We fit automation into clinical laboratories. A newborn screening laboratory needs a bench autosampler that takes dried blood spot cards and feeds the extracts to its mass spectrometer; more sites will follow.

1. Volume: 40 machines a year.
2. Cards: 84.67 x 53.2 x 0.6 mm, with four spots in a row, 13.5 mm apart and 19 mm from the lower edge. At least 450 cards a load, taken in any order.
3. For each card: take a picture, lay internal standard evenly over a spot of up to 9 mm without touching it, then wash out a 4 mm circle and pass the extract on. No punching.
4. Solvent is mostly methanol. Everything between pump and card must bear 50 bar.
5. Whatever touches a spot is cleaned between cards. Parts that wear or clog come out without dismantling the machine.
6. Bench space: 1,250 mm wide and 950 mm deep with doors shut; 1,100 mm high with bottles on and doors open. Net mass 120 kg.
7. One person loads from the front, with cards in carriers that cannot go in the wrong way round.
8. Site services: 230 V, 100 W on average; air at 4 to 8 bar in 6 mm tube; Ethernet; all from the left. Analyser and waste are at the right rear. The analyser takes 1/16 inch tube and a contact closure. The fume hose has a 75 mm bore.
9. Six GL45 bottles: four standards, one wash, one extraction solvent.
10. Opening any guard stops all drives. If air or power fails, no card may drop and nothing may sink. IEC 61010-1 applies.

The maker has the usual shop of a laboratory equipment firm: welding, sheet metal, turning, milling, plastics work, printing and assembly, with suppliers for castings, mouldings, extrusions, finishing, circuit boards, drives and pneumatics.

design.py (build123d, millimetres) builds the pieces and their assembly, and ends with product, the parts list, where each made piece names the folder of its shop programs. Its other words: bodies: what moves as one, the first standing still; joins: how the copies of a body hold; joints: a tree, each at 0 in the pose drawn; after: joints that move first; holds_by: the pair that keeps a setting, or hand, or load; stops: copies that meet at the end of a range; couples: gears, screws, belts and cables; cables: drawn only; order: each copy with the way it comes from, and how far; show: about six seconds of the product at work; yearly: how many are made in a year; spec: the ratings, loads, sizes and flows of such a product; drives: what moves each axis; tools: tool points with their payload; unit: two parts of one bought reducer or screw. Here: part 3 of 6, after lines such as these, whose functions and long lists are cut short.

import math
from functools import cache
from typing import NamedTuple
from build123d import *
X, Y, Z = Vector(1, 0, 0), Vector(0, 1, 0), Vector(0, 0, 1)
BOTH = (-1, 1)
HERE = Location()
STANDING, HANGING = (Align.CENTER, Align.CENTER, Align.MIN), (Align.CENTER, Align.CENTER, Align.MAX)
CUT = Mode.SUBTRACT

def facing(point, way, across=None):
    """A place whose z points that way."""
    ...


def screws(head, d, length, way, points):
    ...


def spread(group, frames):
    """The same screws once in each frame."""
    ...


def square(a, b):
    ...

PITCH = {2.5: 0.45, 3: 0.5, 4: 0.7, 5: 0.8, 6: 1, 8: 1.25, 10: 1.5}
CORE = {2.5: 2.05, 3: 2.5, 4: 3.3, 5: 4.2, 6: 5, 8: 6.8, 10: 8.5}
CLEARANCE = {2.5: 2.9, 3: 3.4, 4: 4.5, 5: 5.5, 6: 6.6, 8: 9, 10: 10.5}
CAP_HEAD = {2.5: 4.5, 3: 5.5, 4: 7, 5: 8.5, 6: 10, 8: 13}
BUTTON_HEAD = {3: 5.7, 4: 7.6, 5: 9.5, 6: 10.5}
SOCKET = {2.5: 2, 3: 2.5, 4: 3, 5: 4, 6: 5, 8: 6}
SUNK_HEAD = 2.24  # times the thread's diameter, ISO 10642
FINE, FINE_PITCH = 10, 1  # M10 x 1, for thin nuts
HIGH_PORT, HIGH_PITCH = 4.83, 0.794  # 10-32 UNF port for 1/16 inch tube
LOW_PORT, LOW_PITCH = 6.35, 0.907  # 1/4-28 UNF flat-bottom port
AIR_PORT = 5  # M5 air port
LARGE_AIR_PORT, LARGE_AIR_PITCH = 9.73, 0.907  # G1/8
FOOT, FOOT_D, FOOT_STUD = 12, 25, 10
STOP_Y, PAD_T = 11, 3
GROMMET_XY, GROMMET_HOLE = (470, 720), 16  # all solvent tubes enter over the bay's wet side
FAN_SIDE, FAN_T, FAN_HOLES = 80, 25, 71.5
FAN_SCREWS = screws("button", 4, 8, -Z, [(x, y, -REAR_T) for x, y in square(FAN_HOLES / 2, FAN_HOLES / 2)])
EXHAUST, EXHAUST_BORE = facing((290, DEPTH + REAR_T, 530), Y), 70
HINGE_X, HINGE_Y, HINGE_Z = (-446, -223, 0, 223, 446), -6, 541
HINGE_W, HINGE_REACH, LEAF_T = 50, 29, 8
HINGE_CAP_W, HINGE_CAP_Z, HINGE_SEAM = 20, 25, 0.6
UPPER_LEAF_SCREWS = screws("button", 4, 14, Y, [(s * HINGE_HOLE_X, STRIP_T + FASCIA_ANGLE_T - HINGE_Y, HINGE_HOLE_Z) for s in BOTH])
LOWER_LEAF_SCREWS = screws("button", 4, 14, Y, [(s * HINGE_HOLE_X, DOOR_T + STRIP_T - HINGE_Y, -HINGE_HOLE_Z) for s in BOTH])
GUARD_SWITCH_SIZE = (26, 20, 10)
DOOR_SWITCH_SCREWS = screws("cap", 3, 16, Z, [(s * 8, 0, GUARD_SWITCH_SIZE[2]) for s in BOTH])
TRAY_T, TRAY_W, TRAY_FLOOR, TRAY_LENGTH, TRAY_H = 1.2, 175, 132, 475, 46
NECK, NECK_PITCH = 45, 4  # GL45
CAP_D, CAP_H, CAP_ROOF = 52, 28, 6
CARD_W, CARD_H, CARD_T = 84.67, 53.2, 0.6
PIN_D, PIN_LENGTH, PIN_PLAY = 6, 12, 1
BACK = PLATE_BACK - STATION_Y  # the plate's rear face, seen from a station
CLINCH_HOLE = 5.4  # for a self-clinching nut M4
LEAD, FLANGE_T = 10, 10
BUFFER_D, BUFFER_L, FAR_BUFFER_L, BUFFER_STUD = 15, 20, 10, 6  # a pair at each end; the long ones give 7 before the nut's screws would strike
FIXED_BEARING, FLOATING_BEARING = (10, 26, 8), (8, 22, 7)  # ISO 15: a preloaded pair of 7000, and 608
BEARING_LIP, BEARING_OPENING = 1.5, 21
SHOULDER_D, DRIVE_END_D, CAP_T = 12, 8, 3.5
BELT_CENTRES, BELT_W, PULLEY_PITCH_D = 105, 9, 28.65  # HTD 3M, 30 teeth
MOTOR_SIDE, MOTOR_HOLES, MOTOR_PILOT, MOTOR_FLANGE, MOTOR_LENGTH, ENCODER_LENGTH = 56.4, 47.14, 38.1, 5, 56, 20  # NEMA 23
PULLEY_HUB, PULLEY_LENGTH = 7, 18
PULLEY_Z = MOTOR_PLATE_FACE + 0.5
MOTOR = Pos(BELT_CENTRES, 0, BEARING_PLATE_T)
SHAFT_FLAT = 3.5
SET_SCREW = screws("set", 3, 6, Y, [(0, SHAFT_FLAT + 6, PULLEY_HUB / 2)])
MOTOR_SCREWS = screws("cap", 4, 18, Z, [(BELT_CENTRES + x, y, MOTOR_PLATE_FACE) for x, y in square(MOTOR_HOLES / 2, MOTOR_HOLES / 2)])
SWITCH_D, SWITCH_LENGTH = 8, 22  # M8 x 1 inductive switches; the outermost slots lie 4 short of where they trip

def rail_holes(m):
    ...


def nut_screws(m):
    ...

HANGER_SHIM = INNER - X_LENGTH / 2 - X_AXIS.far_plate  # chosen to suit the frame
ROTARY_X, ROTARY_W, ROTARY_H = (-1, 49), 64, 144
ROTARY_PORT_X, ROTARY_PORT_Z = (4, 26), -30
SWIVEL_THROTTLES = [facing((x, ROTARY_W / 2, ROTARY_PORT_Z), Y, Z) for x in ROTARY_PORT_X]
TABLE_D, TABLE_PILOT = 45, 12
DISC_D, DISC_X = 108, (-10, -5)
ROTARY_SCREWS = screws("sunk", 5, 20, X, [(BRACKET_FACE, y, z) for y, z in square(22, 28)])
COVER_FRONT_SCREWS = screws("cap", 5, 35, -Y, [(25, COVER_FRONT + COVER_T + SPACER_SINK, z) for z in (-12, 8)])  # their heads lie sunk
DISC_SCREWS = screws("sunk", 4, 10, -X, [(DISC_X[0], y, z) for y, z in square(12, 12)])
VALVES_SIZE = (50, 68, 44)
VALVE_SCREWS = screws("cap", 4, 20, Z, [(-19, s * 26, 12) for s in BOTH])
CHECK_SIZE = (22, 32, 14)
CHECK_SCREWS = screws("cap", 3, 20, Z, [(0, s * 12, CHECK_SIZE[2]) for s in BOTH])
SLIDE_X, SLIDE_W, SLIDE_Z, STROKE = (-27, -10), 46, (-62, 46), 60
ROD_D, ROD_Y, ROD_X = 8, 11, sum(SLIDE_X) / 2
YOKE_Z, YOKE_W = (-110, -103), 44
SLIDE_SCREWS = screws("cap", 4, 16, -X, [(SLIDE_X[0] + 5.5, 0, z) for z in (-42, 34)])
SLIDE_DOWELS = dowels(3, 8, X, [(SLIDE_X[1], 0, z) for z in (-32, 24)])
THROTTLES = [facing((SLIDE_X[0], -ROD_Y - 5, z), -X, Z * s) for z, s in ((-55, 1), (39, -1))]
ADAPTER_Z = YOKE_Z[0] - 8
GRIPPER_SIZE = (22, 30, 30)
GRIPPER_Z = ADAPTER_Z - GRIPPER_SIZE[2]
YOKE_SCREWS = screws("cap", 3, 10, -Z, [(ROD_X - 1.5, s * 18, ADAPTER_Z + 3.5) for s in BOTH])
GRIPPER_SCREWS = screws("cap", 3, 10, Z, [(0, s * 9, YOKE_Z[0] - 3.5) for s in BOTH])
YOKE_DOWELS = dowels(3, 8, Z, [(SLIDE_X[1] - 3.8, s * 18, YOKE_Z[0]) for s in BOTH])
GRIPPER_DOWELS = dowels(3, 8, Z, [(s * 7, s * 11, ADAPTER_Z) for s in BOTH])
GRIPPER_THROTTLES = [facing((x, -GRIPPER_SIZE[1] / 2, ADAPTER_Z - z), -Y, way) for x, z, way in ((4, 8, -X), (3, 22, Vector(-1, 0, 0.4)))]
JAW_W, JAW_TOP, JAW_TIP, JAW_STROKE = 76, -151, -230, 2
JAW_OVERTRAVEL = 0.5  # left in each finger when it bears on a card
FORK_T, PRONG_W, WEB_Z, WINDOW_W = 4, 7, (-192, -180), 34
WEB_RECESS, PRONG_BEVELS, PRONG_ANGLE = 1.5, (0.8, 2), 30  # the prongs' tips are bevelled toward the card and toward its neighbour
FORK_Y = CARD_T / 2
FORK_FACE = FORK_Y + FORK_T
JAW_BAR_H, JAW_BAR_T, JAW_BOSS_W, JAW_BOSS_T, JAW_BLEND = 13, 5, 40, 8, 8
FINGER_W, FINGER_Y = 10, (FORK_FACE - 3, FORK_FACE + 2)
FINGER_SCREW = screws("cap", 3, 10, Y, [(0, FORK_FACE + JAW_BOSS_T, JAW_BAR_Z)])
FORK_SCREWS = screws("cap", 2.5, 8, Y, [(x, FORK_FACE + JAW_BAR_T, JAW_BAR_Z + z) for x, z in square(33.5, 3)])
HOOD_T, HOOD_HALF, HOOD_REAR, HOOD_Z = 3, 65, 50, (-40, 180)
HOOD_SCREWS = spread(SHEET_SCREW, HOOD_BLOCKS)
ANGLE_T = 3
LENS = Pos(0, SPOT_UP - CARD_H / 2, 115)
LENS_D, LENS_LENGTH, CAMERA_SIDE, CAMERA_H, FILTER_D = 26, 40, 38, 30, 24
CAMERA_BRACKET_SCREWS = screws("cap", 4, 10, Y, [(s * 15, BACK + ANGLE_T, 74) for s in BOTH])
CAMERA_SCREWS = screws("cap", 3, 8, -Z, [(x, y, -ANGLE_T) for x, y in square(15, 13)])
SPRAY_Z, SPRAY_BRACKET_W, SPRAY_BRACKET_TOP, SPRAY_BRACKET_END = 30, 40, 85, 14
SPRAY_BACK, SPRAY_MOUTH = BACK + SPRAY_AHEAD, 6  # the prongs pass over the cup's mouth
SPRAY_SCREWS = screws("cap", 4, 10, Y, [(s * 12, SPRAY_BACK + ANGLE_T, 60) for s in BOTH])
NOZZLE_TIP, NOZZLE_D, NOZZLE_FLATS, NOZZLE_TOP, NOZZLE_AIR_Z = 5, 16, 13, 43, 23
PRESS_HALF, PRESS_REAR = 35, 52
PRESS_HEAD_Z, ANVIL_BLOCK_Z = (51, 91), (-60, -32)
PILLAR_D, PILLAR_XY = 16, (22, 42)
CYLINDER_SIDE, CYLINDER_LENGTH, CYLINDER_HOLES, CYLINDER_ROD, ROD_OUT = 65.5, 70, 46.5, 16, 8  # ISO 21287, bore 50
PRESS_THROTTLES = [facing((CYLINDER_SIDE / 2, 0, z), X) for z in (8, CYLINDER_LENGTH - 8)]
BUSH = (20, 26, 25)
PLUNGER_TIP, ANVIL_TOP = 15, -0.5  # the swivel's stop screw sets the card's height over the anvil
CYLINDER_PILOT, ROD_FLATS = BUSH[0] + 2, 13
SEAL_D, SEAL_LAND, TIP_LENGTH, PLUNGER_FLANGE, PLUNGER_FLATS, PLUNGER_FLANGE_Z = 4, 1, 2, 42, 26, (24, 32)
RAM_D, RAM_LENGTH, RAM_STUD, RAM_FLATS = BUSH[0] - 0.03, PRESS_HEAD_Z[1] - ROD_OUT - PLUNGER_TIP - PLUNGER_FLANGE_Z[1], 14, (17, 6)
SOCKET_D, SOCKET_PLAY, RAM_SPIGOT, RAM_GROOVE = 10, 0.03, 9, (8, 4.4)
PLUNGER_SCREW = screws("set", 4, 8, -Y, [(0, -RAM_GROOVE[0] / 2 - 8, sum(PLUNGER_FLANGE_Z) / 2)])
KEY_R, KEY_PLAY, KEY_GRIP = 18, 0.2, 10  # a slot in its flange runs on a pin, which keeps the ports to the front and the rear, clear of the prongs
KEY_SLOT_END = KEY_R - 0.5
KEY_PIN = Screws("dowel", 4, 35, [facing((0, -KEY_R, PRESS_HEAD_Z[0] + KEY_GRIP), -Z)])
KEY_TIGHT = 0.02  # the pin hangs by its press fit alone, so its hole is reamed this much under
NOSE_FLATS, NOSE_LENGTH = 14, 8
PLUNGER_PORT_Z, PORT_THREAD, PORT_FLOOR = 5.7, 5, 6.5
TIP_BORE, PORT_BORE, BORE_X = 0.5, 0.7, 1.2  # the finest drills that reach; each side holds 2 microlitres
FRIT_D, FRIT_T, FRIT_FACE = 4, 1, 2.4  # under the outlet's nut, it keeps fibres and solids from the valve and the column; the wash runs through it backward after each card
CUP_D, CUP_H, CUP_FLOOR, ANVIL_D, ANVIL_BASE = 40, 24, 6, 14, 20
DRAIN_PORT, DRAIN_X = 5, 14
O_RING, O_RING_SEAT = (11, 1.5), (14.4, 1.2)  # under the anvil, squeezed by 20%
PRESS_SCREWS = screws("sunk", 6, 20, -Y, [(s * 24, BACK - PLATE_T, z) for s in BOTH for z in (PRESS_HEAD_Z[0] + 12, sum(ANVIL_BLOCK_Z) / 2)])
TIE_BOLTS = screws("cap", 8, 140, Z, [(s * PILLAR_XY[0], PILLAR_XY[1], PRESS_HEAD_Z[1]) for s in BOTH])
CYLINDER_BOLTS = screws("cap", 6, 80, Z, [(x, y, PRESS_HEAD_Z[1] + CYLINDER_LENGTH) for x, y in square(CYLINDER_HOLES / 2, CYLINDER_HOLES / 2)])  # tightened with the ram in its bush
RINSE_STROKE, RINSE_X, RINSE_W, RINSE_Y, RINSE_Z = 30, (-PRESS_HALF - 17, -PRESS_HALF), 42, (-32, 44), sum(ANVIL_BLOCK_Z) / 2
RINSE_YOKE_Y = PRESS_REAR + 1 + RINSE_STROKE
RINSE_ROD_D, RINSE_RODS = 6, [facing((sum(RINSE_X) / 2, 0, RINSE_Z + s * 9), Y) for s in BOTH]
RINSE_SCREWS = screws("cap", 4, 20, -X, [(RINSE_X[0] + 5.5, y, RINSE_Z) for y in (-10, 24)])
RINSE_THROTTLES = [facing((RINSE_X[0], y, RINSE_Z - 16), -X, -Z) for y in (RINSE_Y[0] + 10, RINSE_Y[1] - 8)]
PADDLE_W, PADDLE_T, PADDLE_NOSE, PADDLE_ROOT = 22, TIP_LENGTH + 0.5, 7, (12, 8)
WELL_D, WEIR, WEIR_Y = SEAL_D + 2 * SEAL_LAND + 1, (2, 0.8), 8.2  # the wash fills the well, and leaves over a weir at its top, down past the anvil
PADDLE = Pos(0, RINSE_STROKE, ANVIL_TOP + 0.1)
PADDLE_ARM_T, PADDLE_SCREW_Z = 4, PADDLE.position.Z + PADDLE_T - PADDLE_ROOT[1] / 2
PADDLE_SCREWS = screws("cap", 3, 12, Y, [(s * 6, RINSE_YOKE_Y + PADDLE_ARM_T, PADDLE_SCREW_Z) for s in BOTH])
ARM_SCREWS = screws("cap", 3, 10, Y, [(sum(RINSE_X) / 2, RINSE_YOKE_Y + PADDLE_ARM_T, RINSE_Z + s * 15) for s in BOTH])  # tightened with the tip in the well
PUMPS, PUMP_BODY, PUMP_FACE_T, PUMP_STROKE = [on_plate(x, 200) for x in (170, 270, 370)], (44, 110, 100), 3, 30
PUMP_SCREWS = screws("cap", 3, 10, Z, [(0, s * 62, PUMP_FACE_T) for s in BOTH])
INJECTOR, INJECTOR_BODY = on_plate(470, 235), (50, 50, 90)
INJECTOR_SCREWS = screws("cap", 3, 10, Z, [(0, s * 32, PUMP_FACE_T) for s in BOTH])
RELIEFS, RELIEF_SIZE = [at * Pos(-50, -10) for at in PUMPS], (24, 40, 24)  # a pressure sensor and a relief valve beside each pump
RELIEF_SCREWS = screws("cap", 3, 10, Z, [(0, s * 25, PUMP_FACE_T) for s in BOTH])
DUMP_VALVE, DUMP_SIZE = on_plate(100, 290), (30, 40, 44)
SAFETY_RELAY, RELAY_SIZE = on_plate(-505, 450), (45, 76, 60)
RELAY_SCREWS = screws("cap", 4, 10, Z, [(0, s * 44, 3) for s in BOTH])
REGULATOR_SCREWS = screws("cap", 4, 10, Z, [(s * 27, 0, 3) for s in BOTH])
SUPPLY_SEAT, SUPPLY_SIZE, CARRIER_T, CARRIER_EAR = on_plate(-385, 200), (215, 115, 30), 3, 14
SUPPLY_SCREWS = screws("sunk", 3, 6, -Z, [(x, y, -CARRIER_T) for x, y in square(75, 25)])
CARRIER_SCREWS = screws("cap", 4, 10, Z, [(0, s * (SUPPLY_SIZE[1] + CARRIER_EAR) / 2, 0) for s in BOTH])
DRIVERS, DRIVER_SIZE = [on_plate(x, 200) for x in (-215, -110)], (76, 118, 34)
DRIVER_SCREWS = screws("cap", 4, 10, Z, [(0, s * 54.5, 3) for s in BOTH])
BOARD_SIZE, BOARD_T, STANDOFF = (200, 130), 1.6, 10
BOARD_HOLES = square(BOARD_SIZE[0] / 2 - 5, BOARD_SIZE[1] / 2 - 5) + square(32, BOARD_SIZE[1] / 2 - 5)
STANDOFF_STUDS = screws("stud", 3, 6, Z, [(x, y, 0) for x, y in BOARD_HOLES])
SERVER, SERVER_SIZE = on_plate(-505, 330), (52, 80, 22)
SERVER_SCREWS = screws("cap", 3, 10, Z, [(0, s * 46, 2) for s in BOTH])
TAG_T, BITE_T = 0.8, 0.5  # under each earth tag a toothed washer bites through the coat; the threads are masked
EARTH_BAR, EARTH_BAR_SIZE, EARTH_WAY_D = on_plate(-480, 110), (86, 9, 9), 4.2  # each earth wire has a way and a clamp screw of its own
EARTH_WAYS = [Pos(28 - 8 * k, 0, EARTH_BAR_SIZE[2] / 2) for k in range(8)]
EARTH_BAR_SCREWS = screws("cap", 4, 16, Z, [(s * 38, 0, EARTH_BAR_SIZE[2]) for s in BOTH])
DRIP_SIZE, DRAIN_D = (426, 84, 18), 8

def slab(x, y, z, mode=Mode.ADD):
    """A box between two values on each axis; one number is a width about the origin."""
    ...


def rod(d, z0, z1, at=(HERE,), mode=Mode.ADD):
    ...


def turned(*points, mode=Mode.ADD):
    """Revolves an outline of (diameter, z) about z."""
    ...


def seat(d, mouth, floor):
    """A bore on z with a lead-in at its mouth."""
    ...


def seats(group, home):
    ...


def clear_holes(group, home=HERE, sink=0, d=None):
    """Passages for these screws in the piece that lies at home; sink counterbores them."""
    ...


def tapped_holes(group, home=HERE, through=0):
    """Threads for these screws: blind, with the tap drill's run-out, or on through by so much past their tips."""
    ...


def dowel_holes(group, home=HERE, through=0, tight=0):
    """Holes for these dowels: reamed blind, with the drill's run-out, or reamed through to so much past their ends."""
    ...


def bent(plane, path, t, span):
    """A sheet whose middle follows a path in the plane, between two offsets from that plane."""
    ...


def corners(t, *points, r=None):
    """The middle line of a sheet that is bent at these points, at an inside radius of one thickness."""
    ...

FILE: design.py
@cache
def make_jaw_fork():
    half, inside = JAW_W / 2, JAW_W / 2 - PRONG_W
    with BuildPart() as fork:
        with BuildSketch(Plane.XZ.offset(-FORK_Y)):
            side = [(half, JAW_TOP), (half, JAW_TIP + 8), (half - 2.5, JAW_TIP), (inside, JAW_TIP), (inside, JAW_TIP + 10)]
            Polygon(*side, *[(-x, z) for x, z in reversed(side)], align=None)
            with Locations((0, WEB_Z[0])):  # leaves the spots free
                RectangleRounded(2 * inside, JAW_W, 2.5, align=(Align.CENTER, Align.MAX), mode=CUT)
            with Locations((0, WEB_Z[1])):
                RectangleRounded(WINDOW_W, JAW_W, 3, align=(Align.CENTER, Align.MIN), mode=CUT)
        extrude(amount=-FORK_T)
        with BuildSketch(Plane.XZ.offset(-FORK_FACE)):  # the web lies back from the prongs
            with Locations((0, JAW_TOP - JAW_BAR_H)):
                RectangleRounded(2 * inside, JAW_W, 2.5, align=(Align.CENTER, Align.MAX))
        extrude(amount=WEB_RECESS, mode=CUT)
        for face, deep in ((FORK_Y, PRONG_BEVELS[0]), (FORK_FACE, -PRONG_BEVELS[1])):
            with BuildSketch(Plane.YZ):
                Polygon((face, JAW_TIP), (face + deep, JAW_TIP), (face, JAW_TIP + abs(deep) / math.tan(math.radians(PRONG_ANGLE))), align=None)
            extrude(amount=half, both=True, mode=CUT)
        tapped_holes(FORK_SCREWS, through=2)
    return fork.part


# ======== Stations

@cache
def make_camera_bracket():
    t, shelf = ANGLE_T, LENS.position.Z - ANGLE_T / 2
    with BuildPart() as bracket:
        bent(Plane.YZ, corners(t, (BACK + t / 2, 62), (BACK + t / 2, shelf), (LENS.position.Y + 24, shelf)), t, (-25, 25))
        rod(LENS_D + 1, -t, 0, [LENS], CUT)
        clear_holes(spread(CAMERA_SCREWS, [LENS]))
        clear_holes(CAMERA_BRACKET_SCREWS)
    return bracket.part


@cache
def make_camera_hood():
    t = HOOD_T
    side, rear, lid = HOOD_HALF - t / 2, HOOD_REAR - t / 2, HOOD_Z[1] - t / 2
    with BuildPart() as hood:
        bent(Plane.XY, corners(t, (-side, BACK + 1), (-side, rear), (side, rear), (side, BACK + 1)), t, (HOOD_Z[0], lid - 1.5 * t))
        bent(Plane.YZ, corners(t, (rear, HOOD_Z[0]), (rear, lid), (BACK + 1, lid)), t, (1.5 * t - side, side - 1.5 * t))
        rod(24, lid - t, lid + t, [Pos(0, 0)], CUT)  # for the camera's cables
        clear_holes(HOOD_SCREWS, d=5)
    return hood.part


@cache
def make_spray_bracket():
    t = ANGLE_T
    with BuildPart() as bracket:
        bent(Plane.YZ, corners(t, (SPRAY_BACK + t / 2, SPRAY_BRACKET_TOP), (SPRAY_BACK + t / 2, SPRAY_Z + t / 2), (SPRAY_BRACKET_END, SPRAY_Z + t / 2)), t, (-SPRAY_BRACKET_W / 2, SPRAY_BRACKET_W / 2))
        rod(FINE + 0.2, SPRAY_Z, SPRAY_Z + t, mode=CUT)
        clear_holes(SPRAY_SCREWS)
    return bracket.part


def threaded_stem(d, pitch, shoulder, end):
    """The outline of a thread with its relief and its chamfer, from a shoulder up."""
    relief = d - 1.6 * pitch
    return [(relief, shoulder), (relief, shoulder + 2), (d, shoulder + 2), (d, end - 0.8 * pitch), (relief, end)]


@cache
def make_spray_nozzle():
    """Air from the side port leaves round the needle at the tip."""
    with BuildPart() as nozzle:
        turned((0, NOZZLE_TIP), (3, NOZZLE_TIP), (8, NOZZLE_TIP + 5), (8, 16), (NOZZLE_D, 16), (NOZZLE_D, SPRAY_Z), *threaded_stem(FINE, FINE_PITCH, SPRAY_Z, NOZZLE_TOP), (0, NOZZLE_TOP))
        turned((0, NOZZLE_TIP), (1, NOZZLE_TIP), (1, NOZZLE_TIP + 5.35), (3.2, NOZZLE_TIP + 6), (3.2, NOZZLE_TOP), (0, NOZZLE_TOP), mode=CUT)
        rod(5.5, NOZZLE_TOP - 9, NOZZLE_TOP, mode=CUT)
        rod(LOW_PORT, NOZZLE_TOP - 7, NOZZLE_TOP, mode=CUT)
        for s in BOTH:  # flats for a spanner, and for the throttle's gasket
            slab((s * NOZZLE_FLATS / 2, s * NOZZLE_D), NOZZLE_D, (NOZZLE_TIP, SPRAY_Z - 2), CUT)
        air = [facing((0, 0, NOZZLE_AIR_Z), X)]
        rod(CORE[AIR_PORT], 0.5, NOZZLE_D, air, CUT)
        rod(AIR_PORT, 2.5, NOZZLE_D, air, CUT)
    return nozzle.part


@cache
def make_spray_cup():
    """Lies under the card, opposite the nozzle, and drains what is sprayed when there is none."""
    with BuildPart() as cup:
        turned((0, SPRAY_MOUTH), (12, SPRAY_MOUTH), (12, SPRAY_Z - 6), (NOZZLE_D, SPRAY_Z - 6), (NOZZLE_D, SPRAY_Z), *threaded_stem(FINE, FINE_PITCH, SPRAY_Z, NOZZLE_TOP), (0, NOZZLE_TOP))
        rod(9.5, SPRAY_MOUTH, 14, mode=CUT)
        rod(CORE[DRAIN_PORT], SPRAY_MOUTH, NOZZLE_TOP, mode=CUT)
        rod(DRAIN_PORT, NOZZLE_TOP - 6, NOZZLE_TOP, mode=CUT)
    return cup.part


def press_block(z):
    with BuildSketch(Plane.XY.offset(z[0])) as outline:
        with Locations((0, BACK)):
            Rectangle(2 * PRESS_HALF, PRESS_REAR - BACK, align=(Align.CENTER, Align.MIN))
        fillet(outline.vertices().group_by(Axis.Y)[-1], 6)
    extrude(outline.sketch, z[1] - z[0])
    tapped_holes(PRESS_SCREWS)


@cache
def make_press_head():
    with BuildPart() as head:
        press_block(PRESS_HEAD_Z)
        seat(BUSH[1], PRESS_HEAD_Z[0], PRESS_HEAD_Z[0] + BUSH[2])
        rod(CYLINDER_PILOT, *PRESS_HEAD_Z, mode=CUT)  # bored with the bush's seat
        clear_holes(TIE_BOLTS)
        tapped_holes(CYLINDER_BOLTS)
        dowel_holes(KEY_PIN, tight=KEY_TIGHT)
    return head.part


ANVIL_STUD = screws("stud", 10, CUP_FLOOR + 13, Z, [(0, 0, ANVIL_BLOCK_Z[1] + CUP_FLOOR)])


@cache
def make_anvil_block():
    with BuildPart() as block:
        press_block(ANVIL_BLOCK_Z)
        tapped_holes(TIE_BOLTS)
        tapped_holes(ANVIL_STUD)
        tapped_holes(RINSE_SCREWS)
        rod(9.5, *ANVIL_BLOCK_Z, [Pos(DRAIN_X, 0)], CUT)  # for the drain's barb and hose
    return block.part


@cache
def make_tie_pillar():
    length = PRESS_HEAD_Z[0] - ANVIL_BLOCK_Z[1]
    with BuildPart() as pillar:
        turned((CLEARANCE[8], 0), (PILLAR_D - 1, 0), (PILLAR_D, 0.5), (PILLAR_D, length - 0.5), (PILLAR_D - 1, length), (CLEARANCE[8], length))
    return pillar.part


@cache
def make_ram():
    """Drawn about the shoulder that presses on the plunger."""
    spigot, (neck, wide), groove = SOCKET_D - SOCKET_PLAY, RAM_GROOVE, PLUNGER_SCREW.at[0].position.Z - PLUNGER_FLANGE_Z[1]
    with BuildPart() as ram:
        turned((0, -RAM_SPIGOT), (spigot - 1, -RAM_SPIGOT), (spigot, 0.5 - RAM_SPIGOT), (spigot, groove - wide / 2), (neck, groove - wide / 2), (neck, groove + wide / 2), (spigot, groove + wide / 2),
               (spigot, 0), (RAM_D - 1, 0), (RAM_D, 0.5), (RAM_D, RAM_LENGTH - 0.5), (RAM_D - 1, RAM_LENGTH), *threaded_stem(10, PITCH[10], RAM_LENGTH, RAM_LENGTH + RAM_STUD), (0, RAM_LENGTH + RAM_STUD))
        for s in BOTH:
            slab(RAM_D, (s * RAM_FLATS[0] / 2, s * RAM_D), (0, RAM_FLATS[1]), CUT)
    return ram.part


INLET_PORT, OUTLET_PORT = PLUNGER_PORTS = [facing((s * BUSH[0] / 2, 0, PLUNGER_PORT_Z), X * s) for s in BOTH]
FRIT = OUTLET_PORT * Pos(0, 0, -PORT_FLOOR - FRIT_T)


@cache
def make_plunger():
    """Its rim seals a circle on the card; solvent enters by one fine bore and leaves by the other, through the frit."""
    tip, (low, high), slot = SEAL_D + 2 * SEAL_LAND, PLUNGER_FLANGE_Z, KEY_PIN.d + KEY_PLAY
    with BuildPart() as plunger:
        turned((0, 0), (tip, 0), (tip, TIP_LENGTH), (RAM_D, TIP_LENGTH), (RAM_D, low), (PLUNGER_FLANGE, low), (PLUNGER_FLANGE, high), (0, high))
        seat(SOCKET_D, high, high - RAM_SPIGOT - 0.5)
        for s in BOTH:
            slab(PLUNGER_FLANGE, (s * PLUNGER_FLATS / 2, s * PLUNGER_FLANGE), PLUNGER_FLANGE_Z, CUT)
            slab(PLUNGER_FLANGE, (s * NOSE_FLATS / 2, s * PLUNGER_FLANGE), (0, NOSE_LENGTH), CUT)  # room for the prongs
        with BuildSketch(Plane.XY.offset(low)):
            SlotCenterPoint((-PLUNGER_FLANGE / 2, 0), (-KEY_SLOT_END, 0), slot)
        extrude(amount=high - low, mode=CUT)
        rod(PLUNGER_SCREW.d, -PLUNGER_SCREW.length, PLUNGER_FLATS / 2, PLUNGER_SCREW.at, CUT)
        rod(3.2, low, high, [Pos(s * 15, -7) for s in BOTH], CUT)  # for the ties that grip the capillaries
        rod(SEAL_D, 0, 0.3, mode=CUT)
        rod(TIP_BORE, 0, PLUNGER_PORT_Z + 0.2, [Pos(s * BORE_X, 0) for s in BOTH], CUT)
        rod(HIGH_PORT, -PORT_THREAD, 0, PLUNGER_PORTS, CUT)
        rod(4.05, -PORT_FLOOR, 0, PLUNGER_PORTS, CUT)
        rod(4.05, 0, FRIT_T, [FRIT], CUT)
        rod(FRIT_FACE, -0.2, 0, [FRIT], CUT)  # spreads the flow over the frit's face
        rod(PORT_BORE, BORE_X - 0.2 - BUSH[0] / 2, 0, PLUNGER_PORTS, CUT)
    return plunger.part


ANVIL = facing((0, 0, ANVIL_TOP), -Z)
ANVIL_H = ANVIL_TOP - ANVIL_BLOCK_Z[1] - CUP_FLOOR


@cache
def make_anvil():
    height = ANVIL_H
    with BuildPart() as anvil:
        turned((0, 0), (ANVIL_D - 3, 0), (ANVIL_D, 1.5), (ANVIL_D, 11), (ANVIL_BASE, 14), (ANVIL_BASE, height),
               *threaded_stem(10, PITCH[10], height, height + ANVIL_STUD.length), (0, height + ANVIL_STUD.length))
        rod(3.2, -ANVIL_D, ANVIL_D, [facing((0, 0, 5), X)], CUT)  # for a tommy bar
    return anvil.part


@cache
def make_rinse_cup():
    with BuildPart() as cup:
        turned((10.2, 0), (CUP_D - 1, 0), (CUP_D, 0.5), (CUP_D, CUP_H - 0.5), (CUP_D - 1, CUP_H), (CUP_D - 6, CUP_H), (CUP_D - 6, CUP_FLOOR), (10.2, CUP_FLOOR))
        rod(O_RING_SEAT[0], CUP_FLOOR - O_RING_SEAT[1], CUP_FLOOR, mode=CUT)
        rod(DRAIN_PORT, 0, CUP_FLOOR, [Pos(DRAIN_X, 0)], CUT)
    return cup.part


@cache
def make_wash_paddle():
    """Drawn about its well. Clamped between the plunger's shoulder and the anvil, it shuts both faces into one small chamber."""
    root = RINSE_YOKE_Y - RINSE_STROKE
    with BuildPart() as paddle:
        slab(PADDLE_W, (-PADDLE_NOSE, root), (0, PADDLE_T))
        slab(PADDLE_W, (root - PADDLE_ROOT[0], root), (PADDLE_T - PADDLE_ROOT[1], PADDLE_T))
        rod(WELL_D, 0, PADDLE_T, mode=CUT)
        slab(WEIR[0], (0, WEIR_Y), (PADDLE_T - WEIR[1], PADDLE_T), CUT)
        rod(WEIR[0], 0, PADDLE_T, [Pos(0, WEIR_Y)], CUT)
        tapped_holes(PADDLE_SCREWS, PADDLE)
    return paddle.part


@cache
def make_paddle_arm():
    (left, right), low, high, half = RINSE_X, RINSE_Z - RINSE_W / 2, RINSE_Z + RINSE_W / 2, PADDLE_W / 2 + 1
    with BuildPart() as arm:
        with BuildSketch(Plane.XZ.offset(-RINSE_YOKE_Y)) as outline:
            Polygon((left, low), (right, low), (right, RINSE_Z + 8), (half, PADDLE_SCREW_Z - 7), (half, PADDLE_SCREW_Z + 6), (-half, PADDLE_SCREW_Z + 6), (left, high), align=None)
            fillet(outline.vertices(), 3)
        extrude(amount=-PADDLE_ARM_T)
        for group in (ARM_SCREWS, PADDLE_SCREWS):
            clear_holes(group, d=4.2)
    return arm.part


@cache
def make_supply_carrier():
    """Lets the power supply out from behind."""
    with BuildPart() as carrier:
        with BuildSketch():
            RectangleRounded(SUPPLY_SIZE[0], SUPPLY_SIZE[1] + 2 * CARRIER_EAR, 4)
        extrude(amount=-CARRIER_T)
        clear_holes(SUPPLY_SCREWS)
        clear_holes(CARRIER_SCREWS)
    return carrier.part


@cache
def make_controller_board():
    with BuildPart() as board:
        with BuildSketch():
            Rectangle(*BOARD_SIZE)
            with Locations(*BOARD_HOLES):
                Circle(1.6, mode=CUT)
        extrude(amount=BOARD_T)
    return board.part


# ======== Bought parts

def hexagon(flats, z0, z1, at=HERE, mode=Mode.ADD):
    with BuildSketch(Plane(at).offset(z0), mode=Mode.PRIVATE) as section:
        RegularPolygon(flats / 2, 6, major_radius=False)
    extrude(section.sketch, z1 - z0, mode=mode)


def rounded(x, y, r, z0, z1, at=HERE, mode=Mode.ADD):
    with BuildSketch(Plane(at).offset(z0), mode=Mode.PRIVATE) as section:
        RectangleRounded(x, y, r)
    extrude(section.sketch, z1 - z0, mode=mode)


def threaded(group, home, depth):
    """A bought unit's own threads for these screws."""
    rod(group.d, -group.length - depth, 0, seats(group, home), CUT)


@cache
def screw(head, d, length):
    """ISO 4762 cap, ISO 7380 button, ISO 10642 countersunk or ISO 4026 set screw."""
    tip = [(0, -length), (0.78 * d, -length), (d, 0.11 * d - length)]
    with BuildPart() as part:
        if head == "cap":
            turned(*tip, (d, 0), (CAP_HEAD[d], 0), (CAP_HEAD[d], 0.9 * d), (0.9 * CAP_HEAD[d], d), (0, d))
            hexagon(SOCKET[d], 0.45 * d, d, mode=CUT)
        elif head == "button":
            across, high = BUTTON_HEAD[d], 0.55 * d
            turned(*tip, (d, 0), (across, 0), (across, 0.15 * high), (0.9 * across, 0.45 * high), (0.5 * across, high), (0, high))
            hexagon(0.6 * d, 0.35 * high, high, mode=CUT)
        elif head == "sunk":
            turned(*tip, (d, (1 - SUNK_HEAD) * d / 2), (SUNK_HEAD * d, 0), (0, 0))
            hexagon(0.6 * d, -0.44 * d, 0, mode=CUT)
        else:
            turned(*tip, (d, 0), (0, 0))
            hexagon(d / 2, -0.7 * d, 0, mode=CUT)
    return part.part


def make_screw(group):
    return screw(group.head, group.d, group.length)


@cache
def dowel(d, length):
    with BuildPart() as pin:
        turned((0, 0), (0.8 * d, 0), (d, 0.1 * d), (d, length - 0.1 * d), (0.8 * d, length), (0, length))
    return pin.part


def make_dowel(group):
    return dowel(group.d, group.length)


@cache
def make_toothed_washer():
    """DIN 6798 A, pressed flat."""
    with BuildPart() as washer:
        with BuildSketch():
            Circle(4)
            Circle(2.15, mode=CUT)
            with PolarLocations(4, 11):
                Rectangle(1.8, 0.5, mode=CUT)
        extrude(amount=BITE_T)
    return washer.part


@cache
def make_slotted_shim():
    with BuildPart() as shim:
        slab(16, (-8, 12), (0, HANGER_SHIM))
        slab(6.2, (-8, 0), (0, HANGER_SHIM), CUT)
        rod(6.2, 0, HANGER_SHIM, mode=CUT)
    return shim.part


@cache
def make_ring(bore, outside, width):
    with BuildPart() as ring:
        turned((bore, 0), (outside, 0), (outside, width), (bore, width))
    return ring.part


def bearing_split(size):
    return size[0] + 0.32 * (size[1] - size[0])


def make_inner_ring(size):
    return make_ring(size[0], bearing_split(size), size[2])


def make_outer_ring(size):
    return make_ring(bearing_split(size) + 0.2, size[1], size[2])


@cache
def make_thin_nut(d, flats, height):
    with BuildPart() as nut:
        hexagon(flats, 0, height)
        rod(d, 0, height, mode=CUT)
    return nut.part


@cache
def make_foot():
    with BuildPart() as foot:
        turned((0, -FOOT_STUD), (6, -FOOT_STUD), (6, 0), (FOOT_D, 0), (FOOT_D, FOOT - 3), (FOOT_D - 4, FOOT), (0, FOOT))
    return foot.part


@cache
def make_pad():
    with BuildPart() as pad:
        turned((0, -PAD_T), (8.4, -PAD_T), (10, 0), (0, 0))
    return pad.part


@cache
def make_pin():
    with BuildPart() as pin:
        # Its three grooves swell it in the stop; they are drawn as one band
        turned((0, 0), (PIN_D - 1.2, 0), (PIN_D + 0.04, 0.6), (PIN_D + 0.04, PIN_LENGTH / 2), (PIN_D, PIN_LENGTH / 2), (PIN_D, PIN_LENGTH - 0.6), (PIN_D - 1.2, PIN_LENGTH), (0, PIN_LENGTH))
    return pin.part


@cache
def make_disc(d, t):
    with BuildPart() as disc:
        rod(d, 0, t)
    return disc.part


@cache
def make_clinch_nut():
    with BuildPart() as nut:
        turned((4, -0.9), (CLINCH_HOLE, -0.9), (CLINCH_HOLE, 0), (7.9, 0), (7.9, 2), (4, 2))
    return nut.part


@cache
def make_nylon_nut(d=4):
    """ISO 10511."""
    flats, high = {3: (5.5, 4), 4: (7, 5)}[d]
    with BuildPart() as nut:
        hexagon(flats, 0, 0.8 * d)
        turned((0, 0.8 * d), (0.94 * flats, 0.8 * d), (0.8 * flats, high), (0, high))
        rod(d, 0, high, mode=CUT)
    return nut.part


@cache
def make_o_ring():
    with BuildPart() as ring:
        Torus(sum(O_RING) / 2, O_RING[1] / 2)
    return ring.part


@cache
def make_grommet(sheet, d=GROMMET_HOLE):
    with BuildPart() as grommet:
        turned((d - 4, -2), (d, -2), (d + 1.5, 0), (d, 0), (d, sheet), (d + 4, sheet), (d + 3, sheet + 2), (d - 4, sheet + 2))
    return grommet.part


@cache
def make_card():
    with BuildPart() as card:
        with BuildSketch(Plane.XZ):
            Polygon((-CARD_W / 2, 0), (CARD_W / 2 - 6, 0), (CARD_W / 2, 5), (CARD_W / 2, CARD_H), (-CARD_W / 2, CARD_H), align=None)
        extrude(amount=CARD_T / 2, both=True)
    return card.part


def leaf(s, group, knuckles):
    """One half of a friction hinge, above the axis or below it."""
    face, barrel = -HINGE_Y, -HINGE_Y - 0.2
    with BuildSketch(Plane.XZ.offset(-face)) as outline:
        with BuildLine():
            Polyline((-HINGE_W / 2, s * 22), (-HINGE_W / 2, s * 7), (HINGE_W / 2, s * 7), (HINGE_W / 2, s * 22))
            ThreePointArc((HINGE_W / 2, s * 22), (0, s * HINGE_REACH), (-HINGE_W / 2, s * 22))
        make_face()
    plate = extrude(outline.sketch, LEAF_T, dir=-Y)
    chamfer(plate.faces().sort_by(Axis.Y)[0].edges().filter_by(GeomType.CIRCLE), 2.5)
    seam = (face - LEAF_T, face - LEAF_T + HINGE_SEAM)  # round and between the two flush caps over its fixings
    slab(HINGE_CAP_W, seam, (s * (HINGE_CAP_Z - HINGE_SEAM), s * HINGE_CAP_Z), CUT)
    for x in (-HINGE_CAP_W / 2, 0, HINGE_CAP_W / 2):
        slab((x - HINGE_SEAM / 2, x + HINGE_SEAM / 2), seam, (0, s * HINGE_CAP_Z), CUT)
    for x in knuckles:
        rod(2 * barrel, *x, [facing((0, 0, 0), X)])
        slab(x, (face - LEAF_T, barrel), (0, s * 8))
    threaded(group, HERE, 1)


@cache
def make_hinge_leaf():
    with BuildPart() as half:
        leaf(1, UPPER_LEAF_SCREWS, [(-HINGE_W / 2, -12), (12, HINGE_W / 2)])
        rod(5, -HINGE_W / 2, HINGE_W / 2, [facing((0, 0, 0), X)])
    return half.part


@cache
def make_hinge_flap():
    with BuildPart() as half:
        leaf(-1, LOWER_LEAF_SCREWS, [(-11.9, 11.9)])
        rod(5, -HINGE_W / 2, HINGE_W / 2, [facing((0, 0, 0), X)], CUT)
    return half.part


@cache
def make_door_switch():
    with BuildPart() as switch:
        rounded(*GUARD_SWITCH_SIZE[:2], 2, 0, GUARD_SWITCH_SIZE[2])
        clear_holes(DOOR_SWITCH_SCREWS)
    return switch.part


@cache
def make_bottle(size):
    """A laboratory bottle with a GL45 neck."""
    d, h = size
    with BuildPart() as bottle:
        with BuildSketch(Plane.XZ):
            with BuildLine():
                r, neck = d / 2, NECK / 2 - 3
                FilletPolyline((0, 0), (r, 0), (r, h - 104), radius=8)
                Spline((r, h - 104), (r - 0.11 * d, h - 64), (neck, h - 38), tangents=[(0, 1), (-0.35, 1)])
                Polyline((neck, h - 38), (neck, h - 34), (neck + 3, h - 33), (neck + 3, h - 30), (neck, h - 29), (neck, h - 20), (NECK / 2, h - 19), (NECK / 2, h), (neck - 3, h), (neck - 3, h - 38))
                Spline((neck - 3, h - 38), (r - 0.11 * d - 3, h - 65), (r - 2.5, h - 104), tangents=[(0.35, -1), (0, -1)])
                FilletPolyline((r - 2.5, h - 104), (r - 2.5, 3), (0, 3), radius=5.5)
                Line((0, 3), (0, 0))
            make_face()
        revolve(axis=Axis.Z)
    return bottle.part


@cache
def make_bottle_cap():
    low = CAP_ROOF - CAP_H
    with BuildPart() as cap:
        turned((NECK, low), (CAP_D + 1, low), (CAP_D + 1, low + 3), (CAP_D, low + 4), (CAP_D - 1, CAP_ROOF - 1), (CAP_D - 3, CAP_ROOF), (36, CAP_ROOF), (36, 0), (NECK, 0))
        with BuildSketch(Plane.XY.offset(low + 5)):  # grip ribs
            with PolarLocations(CAP_D / 2 + 0.5, 24):
                Circle(2)
        extrude(amount=CAP_H, mode=CUT)
    return cap.part


@cache
def make_cap_insert():
    with BuildPart() as insert:
        turned((0, 0), (36, 0), (36, CAP_ROOF), (40, CAP_ROOF), (39, CAP_ROOF + 6), (0, CAP_ROOF + 6))
        rod(9, CAP_ROOF, CAP_ROOF + 22, [Pos(-7, 0)])  # tube nut
        rod(11, CAP_ROOF, CAP_ROOF + 15, [Pos(8, 0)])  # air vent
        rod(2.2, 0, CAP_ROOF + 22, [Pos(-7, 0)], CUT)
    return insert.part


def rail_section(g, length, play, mode=Mode.ADD):
    w, waist, h = g.width / 2 + play, 0.38 * g.width + play, g.height
    side = [(w, -play), (w, 0.45 * h), (waist, 0.58 * h), (waist, 0.68 * h), (w, 0.8 * h), (w, h + play)]
    with BuildSketch(Plane.YZ, mode=Mode.PRIVATE) as section:
        Polygon(*side, *[(-y, z) for y, z in reversed(side)], align=None)
    extrude(section.sketch, length / 2, both=True, mode=mode)


@cache
def make_guide_rail(m):
    g = m.guide
    with BuildPart() as rail:
        rail_section(g, m.length - 10, 0)
        with Locations(*[(x, 0, g.height) for x in rail_holes(m)]):
            CounterBoreHole((g.thread + 0.5) / 2, (CAP_HEAD[g.thread] + 0.5) / 2, g.sink)
    return rail.part


@cache
def make_guide_block(m):
    g = m.guide
    with BuildPart() as block:
        slab(g.holes[1] + 13, g.block_w, (g.gap, g.rise))
        slab(g.block_l, g.block_w - 1, (g.gap, g.rise - 0.6))  # end caps with wipers
        rail_section(g, g.block_l, 0.1, CUT)
        rod(g.thread, g.rise - g.deep, g.rise, [Pos(a, b) for a, b in square(g.holes[1] / 2, g.holes[0] / 2)], CUT)
    return block.part


def circlip_z(m):
    return -m.length - FLOATING_BEARING[2] - 0.85


def make_ball_screw(m):
    end, groove, j, k = -m.length, circlip_z(m), FIXED_BEARING[0], FLOATING_BEARING[0]
    necks = [(SHOULDER_D, end), (SHOULDER_D, end + 4), (m.screw, end + 4), (m.screw, -4), (SHOULDER_D, -4)] if m.screw > SHOULDER_D else [(SHOULDER_D, end)]
    with BuildPart() as spindle:
        turned((0, groove - 1.5), (k, groove - 1.5), (k, groove - 0.05), (k - 0.4, groove - 0.05), (k - 0.4, groove + 0.85), (k, groove + 0.85), (k, end), *necks, (SHOULDER_D, BEARING_LIP),
               (j, BEARING_LIP), (j, PULLEY_Z), (DRIVE_END_D, PULLEY_Z), (DRIVE_END_D, PULLEY_Z + PULLEY_LENGTH - 0.5), (DRIVE_END_D - 1, PULLEY_Z + PULLEY_LENGTH), (0, PULLEY_Z + PULLEY_LENGTH))
        slab(j, (SHAFT_FLAT, j), (PULLEY_Z, PULLEY_Z + PULLEY_LENGTH), CUT)
    return spindle.part


def make_ball_nut(m):
    seat = m.car[1]
    with BuildPart() as nut:
        rod(m.nut.flange, seat, seat + FLANGE_T)
        slab(m.nut.flange, m.nut.flats, (seat, seat + FLANGE_T), Mode.INTERSECT)
        rod(m.nut.body - 0.02, seat + FLANGE_T - m.nut.length, seat)
        rod(m.screw + 0.2, -seat, 2 * seat, mode=CUT)
        rod(CLEARANCE[m.nut.thread], -FLANGE_T, 0, nut_screws(m).at, CUT)
    return nut.part


@cache
def make_circlip():
    with BuildPart() as clip:
        turned((7.6, 0), (10.6, 0), (10.6, 0.8), (7.6, 0.8))
        slab((0, 6), 1.5, (0, 0.8), CUT)
    return clip.part


@cache
def make_bearing_cap():
    d = FLOATING_BEARING[1] + 0.2  # its rubber grips the bore
    with BuildPart() as cap:
        turned((0, 0), (d - 0.6, 0), (d, 0.3), (d, CAP_T), (d - 3, CAP_T), (d - 3, 1.5), (0, 1.5))
    return cap.part


@cache
def make_buffer(length):
    with BuildPart() as buffer:
        turned((0, -BUFFER_STUD), (4, -BUFFER_STUD), (4, 0), (BUFFER_D, 0), (BUFFER_D, length - 1), (BUFFER_D - 2, length), (0, length))
    return buffer.part


@cache
def make_home_switch():
    with BuildPart() as switch:
        rod(SWITCH_D, 0, SWITCH_LENGTH - 4)
        rod(5, 0, SWITCH_LENGTH)
    return switch.part


@cache
def make_motor():
    with BuildPart() as motor:
        slab(MOTOR_SIDE, MOTOR_SIDE, (-MOTOR_LENGTH, 0))
        chamfer(motor.edges().filter_by(Axis.Z), 3)
        for i, j in square(1, 1):  # each nut behind its flange lies with a flat against the body
            slab((i * 19.3, i * MOTOR_SIDE), (j * 19.9, j * MOTOR_SIDE), (-MOTOR_LENGTH, -MOTOR_FLANGE), CUT)
        with BuildSketch(Plane.XY.offset(-MOTOR_LENGTH)) as cap:  # the encoder's cap
            Rectangle(MOTOR_SIDE - 1, MOTOR_SIDE - 1)
            chamfer(cap.vertices(), 9)
        extrude(amount=-ENCODER_LENGTH)
        slab((MOTOR_SIDE / 2 - 1, MOTOR_SIDE / 2 + 10), (-18, -6), (-MOTOR_LENGTH - 16, -MOTOR_LENGTH + 6))  # its socket
        rod(MOTOR_PILOT, 0, 1.6)
        rod(DRIVE_END_D + 0.1, -MOTOR_LENGTH + 6, 1.6, mode=CUT)
        clear_holes(MOTOR_SCREWS, MOTOR, d=5)
    return motor.part


@cache
def make_motor_shaft():
    with BuildPart() as shaft:
        turned((0, 6.1 - MOTOR_LENGTH), (DRIVE_END_D, 6.1 - MOTOR_LENGTH), (DRIVE_END_D, 20.5), (DRIVE_END_D - 1, 21), (0, 21))
        slab(DRIVE_END_D, (SHAFT_FLAT, DRIVE_END_D), (6, 21), CUT)
    return shaft.part


BELT_LAND = PULLEY_PITCH_D - 0.76


@cache
def make_pulley():
    a, b = PULLEY_HUB, PULLEY_LENGTH
    with BuildPart() as pulley:
        turned((DRIVE_END_D, 0), (20, 0), (20, a), (32, a), (32, a + 0.8), (BELT_LAND, a + 0.8), (BELT_LAND, b - 0.8), (32, b - 0.8), (32, b), (DRIVE_END_D, b))
        with BuildSketch(Plane.XY.offset(a + 0.8)):
            with PolarLocations(BELT_LAND / 2 - 0.2, 30):
                Circle(0.95)
        extrude(amount=b - a - 1.6, mode=CUT)
        rod(SET_SCREW.d, -SET_SCREW.length - 1, 2, SET_SCREW.at, CUT)
    return pulley.part


@cache
def make_belt():
    """Drawn without its teeth."""
    with BuildPart() as belt:
        with BuildSketch():
            with Locations((BELT_CENTRES / 2, 0)):
                SlotCenterToCenter(BELT_CENTRES, PULLEY_PITCH_D + 1.6)
                SlotCenterToCenter(BELT_CENTRES, BELT_LAND, mode=CUT)
        extrude(amount=BELT_W / 2, both=True)
    return belt.part


TABLE = facing((ROTARY_X[0], 0, 0), -X)


@cache
def make_rotary_body():
    with BuildPart() as body:
        slab(ROTARY_X, ROTARY_W, ROTARY_H)
        chamfer(body.edges().filter_by(Axis.Z), 1)
        rod(TABLE_D - 2.9, -20, 0, [TABLE], CUT)
        for s in BOTH:
            slab((ROTARY_X[0], ROTARY_X[1]), (s * ROTARY_W / 2, s * (ROTARY_W / 2 - 0.5)), (-ROTARY_H / 2 + 8, -ROTARY_H / 2 + 8.5), CUT)  # the seam of its end cover
        rod(AIR_PORT, -4, 0, [facing((x, -ROTARY_W / 2, 4 - ROTARY_H / 2), -Y) for x in ROTARY_PORT_X], CUT)  # spare ports, plugged
        rod(AIR_PORT, -3.5, 0, SWIVEL_THROTTLES, CUT)
        threaded(ROTARY_SCREWS, HERE, 2)
        threaded(COVER_FRONT_SCREWS, HERE, 2)
    return body.part


@cache
def make_rotary_table():
    high = ROTARY_X[0] - DISC_X[1]
    with BuildPart() as table:
        turned((0, -19.9), (TABLE_D - 3, -19.9), (TABLE_D - 3, 0.1), (TABLE_D, 0.1), (TABLE_D, high), (TABLE_PILOT, high), (TABLE_PILOT, high - 3), (0, high - 3))
        threaded(DISC_SCREWS, TABLE, 0.5)
    return table.part


RODS = [Pos(ROD_X, s * ROD_Y) for s in BOTH]

@cache
def make_slide_body():
    with BuildPart() as body:
        slab(SLIDE_X, SLIDE_W, SLIDE_Z)
        chamfer(body.edges().filter_by(Axis.Z), 1)
        rod(ROD_D + 0.1, SLIDE_Z[0], SLIDE_Z[1] - 5, RODS, CUT)
        for s in BOTH:
            slab((SLIDE_X[0], SLIDE_X[0] + 2.5), (s * 5, s * 8), SLIDE_Z, CUT)  # grooves for the magnetic switches
        clear_holes(SLIDE_SCREWS, sink=6)
        dowel_holes(SLIDE_DOWELS, through=0.5)
        rod(6.2, -3, 0, [facing((SLIDE_X[0], y, z), -X) for y, z in ((16, -24), (16, -40), (16, -54), (-16, -36))], CUT)  # spare fixings
        for z in (40, 20, -48):  # plugged ports
            plug = facing((ROD_X + 3, -SLIDE_W / 2, z), -Y)
            rod(5.5, -0.6, 0, [plug], CUT)
            hexagon(2.5, -2.5, 0, plug, CUT)
        rod(AIR_PORT, -3.5, 0, THROTTLES, CUT)
    return body.part


@cache
def make_slide_rods():
    with BuildPart() as rods:
        slab((SLIDE_X[0] + 1, SLIDE_X[1] - 1), YOKE_W, YOKE_Z)
        rod(ROD_D, YOKE_Z[1], SLIDE_Z[1] - 5 - STROKE / 2, RODS)
        threaded(YOKE_SCREWS, HERE, 3)
        dowel_holes(YOKE_DOWELS, through=0.5)
    return rods.part


@cache
def make_throttle():
    with BuildPart() as throttle:
        turned((0, -3), (AIR_PORT, -3), (AIR_PORT, 0), (8, 0), (8, 10), (3, 10), (3, 13), (6, 13), (6, 16), (0, 16))
        rod(7.6, 0, 15, [facing((0, 0, 5.5), X)])
    return throttle.part


@cache
def make_large_throttle():
    with BuildPart() as throttle:
        turned((0, -5.5), (LARGE_AIR_PORT, -5.5), (LARGE_AIR_PORT, 0), (14, 0), (14, 18), (5, 18), (5, 22), (10, 22), (10, 27), (0, 27))
        rod(11, 0, 24, [facing((0, 0, 10), X)])
    return throttle.part


@cache
def make_press_lock():
    """A throttle with a check valve, whose pilot has the outer port."""
    with BuildPart() as lock:
        turned((0, -5.5), (LARGE_AIR_PORT, -5.5), (LARGE_AIR_PORT, 0), (14, 0), (14, 32), (5, 32), (5, 36), (10, 36), (10, 41), (0, 41))
        rod(11, 0, 24, [facing((0, 0, 10), X)])
        rod(8, 0, 20, [facing((0, 0, 25), X)])
    return lock.part


@cache
def make_gripper_body():
    with BuildPart() as body:
        rounded(*GRIPPER_SIZE[:2], 1.5, GRIPPER_Z, ADAPTER_Z)
        slab(FINGER_W + 0.1, 2 * (FINGER_Y[1] + JAW_STROKE), (GRIPPER_Z, GRIPPER_Z + 3), CUT)  # the fingers' T-slot
        slab(FINGER_W + 4.1, 2 * (FINGER_Y[1] + JAW_STROKE), (GRIPPER_Z + 3, GRIPPER_Z + 6.1), CUT)
        slab(FINGER_W + 4.1, 1, (GRIPPER_Z, GRIPPER_Z + 6))
        slab(6.1, 2 * (FINGER_Y[1] + JAW_STROKE), (GRIPPER_Z + 6, GRIPPER_Z + 9.1), CUT)  # the fingers' racks run here
        side = -GRIPPER_SIZE[0] / 2
        slab((side, side + 1.5), 3, (GRIPPER_Z + 4, ADAPTER_Z), CUT)  # groove for the magnetic switches
        rod(3.4, -2, 0, [facing((side, s * 9, GRIPPER_Z + 16), -X) for s in BOTH], CUT)  # spare fixings
        threaded(GRIPPER_SCREWS, HERE, 1)
        dowel_holes(GRIPPER_DOWELS, through=0.5)
        rod(AIR_PORT, -3.5, 0, GRIPPER_THROTTLES, CUT)
    return body.part


@cache
def make_gripper_finger():
    with BuildPart() as finger:
        slab(FINGER_W, FINGER_Y, (JAW_TOP - JAW_BAR_H, GRIPPER_Z + 6))
        slab(FINGER_W + 4, (0.5 + JAW_OVERTRAVEL, FINGER_Y[1]), (GRIPPER_Z + 3.05, GRIPPER_Z + 6))
        slab((0.5, 3), FINGER_Y, (GRIPPER_Z + 6, GRIPPER_Z + 9))
        slab((0.5, 3), (-3, FINGER_Y[1]), (GRIPPER_Z + 6.5, GRIPPER_Z + 9))  # its rack; teeth and pinion are not drawn
        threaded(FINGER_SCREW, HERE, 2)
    return finger.part


@cache
def make_valve_block():
    w, h, t = VALVES_SIZE
    with BuildPart() as block:
        slab(w, h, (0, 12))
        with Locations((6, 0, 12)):
            with GridLocations(1, h / 4 - 1, 1, 4):
                Box(w - 14, h / 4 - 2, t - 12, align=STANDING)
                with Locations((-8, 0, t - 12), (8, 0, t - 12)):  # push-in ports
                    Cylinder(4, 3, align=STANDING)
        clear_holes(VALVE_SCREWS)
    return block.part


@cache
def make_check_valve():
    w, h, t = CHECK_SIZE
    with BuildPart() as valve:
        rounded(w, h, 2, 0, t)
        rod(8, t, t + 3, [Pos(x, y) for x, y in square(6, 4.5)])  # push-in ports
        clear_holes(CHECK_SCREWS)
    return valve.part


@cache
def make_camera():
    with BuildPart() as camera:
        rounded(CAMERA_SIDE, CAMERA_SIDE, 3, 0, CAMERA_H)
        rod(LENS_D, -LENS_LENGTH, 0)
        rod(FILTER_D, -LENS_LENGTH, 4 - LENS_LENGTH, mode=CUT)
        threaded(CAMERA_SCREWS, HERE, 1)
    return camera.part


@cache
def make_ring_light():
    with BuildPart() as light:
        turned((FILTER_D - 3, 3), (FILTER_D, 3), (FILTER_D, 0), (42, 0), (42, -12), (38, -12), (FILTER_D - 3, -4))
    return light.part


@cache
def make_spray_needle():
    with BuildPart() as needle:
        turned((0, NOZZLE_TIP - NOZZLE_TOP), (0.6, NOZZLE_TIP - NOZZLE_TOP), (0.6, -5.5), (LOW_PORT, -5.5), (LOW_PORT, 0), (9, 0), (9, 12), (0, 12))
    return needle.part


@cache
def make_drain_barb():
    with BuildPart() as barb:
        turned((0, -5), (DRAIN_PORT, -5), (DRAIN_PORT, 0), (3.2, 0), (3.2, 7), (4, 7), (3, 11), (0, 11))
        hexagon(7, 0, 3)
        rod(2.4, -5, 11, mode=CUT)
    return barb.part


@cache
def make_tube_nut():
    """With its ferrule and the tube's end, which seal on the port's floor."""
    with BuildPart() as nut:
        rod(HIGH_PORT, 0.7 - PORT_THREAD, 1)
        rod(4, -PORT_FLOOR, 0)
        hexagon(6.35, 1, 5)
        rod(0.25, -PORT_FLOOR, 5, mode=CUT)
    return nut.part


@cache
def make_frit():
    """A sintered disc in a sealing ring; its pores are drawn as a few fine holes."""
    with BuildPart() as frit:
        with BuildSketch():
            Circle(FRIT_D / 2)
            Circle(0.15, mode=CUT)
            with PolarLocations(FRIT_FACE / 3, 6):
                Circle(0.15, mode=CUT)
        extrude(amount=FRIT_T)
    return frit.part


@cache
def make_cylinder_body():
    with BuildPart() as body:
        rounded(CYLINDER_SIDE, CYLINDER_SIDE, 6.5, 0, CYLINDER_LENGTH)
        rod(6.8, 0, CYLINDER_LENGTH, [Pos(*p) for p in square(CYLINDER_HOLES / 2, CYLINDER_HOLES / 2)], CUT)
        turned((0, 0), (CYLINDER_PILOT - 0.03, 0), (CYLINDER_PILOT - 0.03, -2.5), (CYLINDER_PILOT - 1, -3), (0, -3))
        rod(CYLINDER_ROD + 0.1, -3, CYLINDER_LENGTH - 16, mode=CUT)
        for z in (10, 40):  # its two magnetic switches
            slab((-CYLINDER_SIDE / 2 - 3, 0.5 - CYLINDER_SIDE / 2), 5, (z, z + 22))
        rod(LARGE_AIR_PORT, -7, 0, PRESS_THROTTLES, CUT)
    return body.part


@cache
def make_cylinder_rod():
    with BuildPart() as piston_rod:
        rod(CYLINDER_ROD, -ROD_OUT, CYLINDER_LENGTH - 16)
        rod(10, -ROD_OUT, 17 - ROD_OUT, mode=CUT)
        for s in BOTH:
            slab(CYLINDER_ROD, (s * ROD_FLATS / 2, s * CYLINDER_ROD), (-ROD_OUT, 4.5 - ROD_OUT), CUT)
    return piston_rod.part


@cache
def make_rinse_body():
    with BuildPart() as body:
        slab(RINSE_X, RINSE_Y, (RINSE_Z - RINSE_W / 2, RINSE_Z + RINSE_W / 2))
        chamfer(body.edges().filter_by(Axis.Y), 1)
        rod(RINSE_ROD_D + 0.1, RINSE_Y[0] + 5, RINSE_Y[1], RINSE_RODS, CUT)
        clear_holes(RINSE_SCREWS, sink=6)
        rod(AIR_PORT, -3.5, 0, RINSE_THROTTLES, CUT)
    return body.part


@cache
def make_rinse_rods():
    yoke = RINSE_YOKE_Y - 8
    with BuildPart() as rods:
        slab((RINSE_X[0] + 1, RINSE_X[1] - 1), (yoke, RINSE_YOKE_Y), (RINSE_Z - RINSE_W / 2 + 1, RINSE_Z + RINSE_W / 2 - 1))
        rod(RINSE_ROD_D, RINSE_Y[0] + 5 + RINSE_STROKE, yoke, RINSE_RODS)
        threaded(ARM_SCREWS, HERE, 3)
    return rods.part


SYRINGE_AXIS = facing((0, 0, 20), Y)


@cache
def make_pump():
    with BuildPart() as pump:
        slab(*PUMP_BODY[:2], (-PUMP_BODY[2], 0))
        slab(PUMP_BODY[0] + 8, PUMP_BODY[1] + 24, (0, PUMP_FACE_T))
        rod(32, 0, 32, [Pos(0, 38)])  # the selector valve
        rod(10, -14, 24, [SYRINGE_AXIS])  # the syringe's barrel
        rod(4.1, -14, 22, [SYRINGE_AXIS], CUT)
        slab(12.1, (-24 - PUMP_STROKE, -14), (-10, PUMP_FACE_T), CUT)
        clear_holes(PUMP_SCREWS)
    return pump.part


@cache
def make_pump_plunger():
    with BuildPart() as plunger:
        slab(12, (-24, -14), (-9.9, 26))
        rod(4, -14, 22, [SYRINGE_AXIS])
    return plunger.part


@cache
def make_injector():
    with BuildPart() as valve:
        slab(*INJECTOR_BODY[:2], (-INJECTOR_BODY[2], 0))
        slab(INJECTOR_BODY[0] + 8, INJECTOR_BODY[1] + 24, (0, PUMP_FACE_T))
        turned((0, 0), (40, 0), (40, 28), (34, 34), (0, 34))
        with Locations((0, 0, 34)):
            with PolarLocations(12, 10):
                Hole(HIGH_PORT / 2, 7)
        clear_holes(INJECTOR_SCREWS)
    return valve.part


def lugged(size, group):
    """A unit's body on a foot that reaches out under its two screws."""
    slab(size[0], 2 * group.at[1].position.Y + 10, (0, group.at[1].position.Z))
    rounded(*size[:2], 2, 0, size[2])
    clear_holes(group)


@cache
def make_relief_valve():
    with BuildPart() as valve:
        lugged(RELIEF_SIZE, RELIEF_SCREWS)
        rod(14, 0, RELIEF_SIZE[2] + 22, [Pos(0, 9)])  # the sensor
        rod(12, 0, RELIEF_SIZE[2] + 14, [Pos(0, -11)])  # the spring's housing
    return valve.part


@cache
def make_dump_valve():
    with BuildPart() as valve:
        lugged(DUMP_SIZE, RELIEF_SCREWS)
        rod(12, 0, DUMP_SIZE[2] + 20, [Pos(0, 10)])  # the silencer
    return valve.part


@cache
def make_safety_relay():
    w, h, t = RELAY_SIZE
    with BuildPart() as relay:
        lugged(RELAY_SIZE, RELAY_SCREWS)
        for s in BOTH:
            slab(w, (s * (h / 2 - 12), s * h / 2), (t - 14, t), CUT)  # its plug-in terminals
    return relay.part


@cache
def make_exhaust_spigot():
    with BuildPart() as spigot:
        rounded(FAN_SIDE + 4, FAN_SIDE + 4, 6, 0, 8)
        rod(EXHAUST_BORE + 5, 0, 40)
        rod(EXHAUST_BORE, 0, 40, mode=CUT)
        threaded(FAN_SCREWS, HERE, 2)
    return spigot.part


@cache
def make_tray_drain():
    with BuildPart() as drain:
        turned((4, TRAY_T + 1), (14, TRAY_T + 1), (14, TRAY_T), (DRAIN_D, TRAY_T), (DRAIN_D, -7), (5.5, -7), (5.5, -15), (6.5, -15), (5, -20), (4, -20))
    return drain.part


@cache
def make_regulator():
    with BuildPart() as unit:
        slab(66, 24, (0, 3))
        slab(40, 40, (0, 46))
        rod(34, -85, 55, [facing((0, 0, 26), Y)])  # filter bowl and knob
        rod(28, 46, 60)  # gauge with its pressure switch
        clear_holes(REGULATOR_SCREWS)
    return unit.part


@cache
def make_supply():
    w, h, t = SUPPLY_SIZE
    with BuildPart() as supply:
        slab(w, h, (0, t))
        slab((w / 2 - 14, w / 2), h - 20, (16, t - 2), CUT)  # its terminals lie under a cover
        with Locations((-8, 0, t)):
            with GridLocations(10, 1, 16, 1):
                Box(4, h - 24, 2, mode=CUT)
        threaded(SUPPLY_SCREWS, HERE, 1)
    return supply.part


@cache
def make_motor_driver():
    w, h, t = DRIVER_SIZE
    with BuildPart() as driver:
        slab(w, h, (0, 3))
        slab(w, h - 18, (0, t))
        slab((w / 2, w / 2 + 9), h - 30, (10, 24))  # plug-in terminals
        clear_holes(DRIVER_SCREWS)
    return driver.part


@cache
def make_device_server():
    w, h, t = SERVER_SIZE
    with BuildPart() as server:
        slab(w, h + 22, (0, 2))
        rounded(w, h, 2, 0, t)
        slab(16, (-h / 2, 14 - h / 2), (5, 18), CUT)  # its RJ45 socket
        clear_holes(SERVER_SCREWS)
    return server.part


@cache
def make_standoff():
    with BuildPart() as standoff:
        hexagon(5.5, 0, STANDOFF)
        rod(3, -STANDOFF_STUDS.length, 0)
        rod(3, STANDOFF - 6, STANDOFF, mode=CUT)
    return standoff.part


@cache
def make_earth_tag():
    with BuildPart() as tag:
        rod(8, 0, TAG_T)
        slab(4, (0, 12), (0, TAG_T))
        slab(4, (8, 16), (0, 4))
        rod(4.3, 0, TAG_T, mode=CUT)
    return tag.part


@cache
def make_earth_bar():
    length, width, height = EARTH_BAR_SIZE
    with BuildPart() as bar:
        slab(length, width, (0, height))
        rod(6, height / 2, height / 2 + 3.5, EARTH_WAYS)  # the clamp screws' heads
        slab(length, 1, (height + 2, height + 3.5), CUT)
        rod(EARTH_WAY_D, -width / 2, width / 2, [at * Rot(90, 0, 0) for at in EARTH_WAYS], CUT)
        clear_holes(EARTH_BAR_SCREWS)
    return bar.part
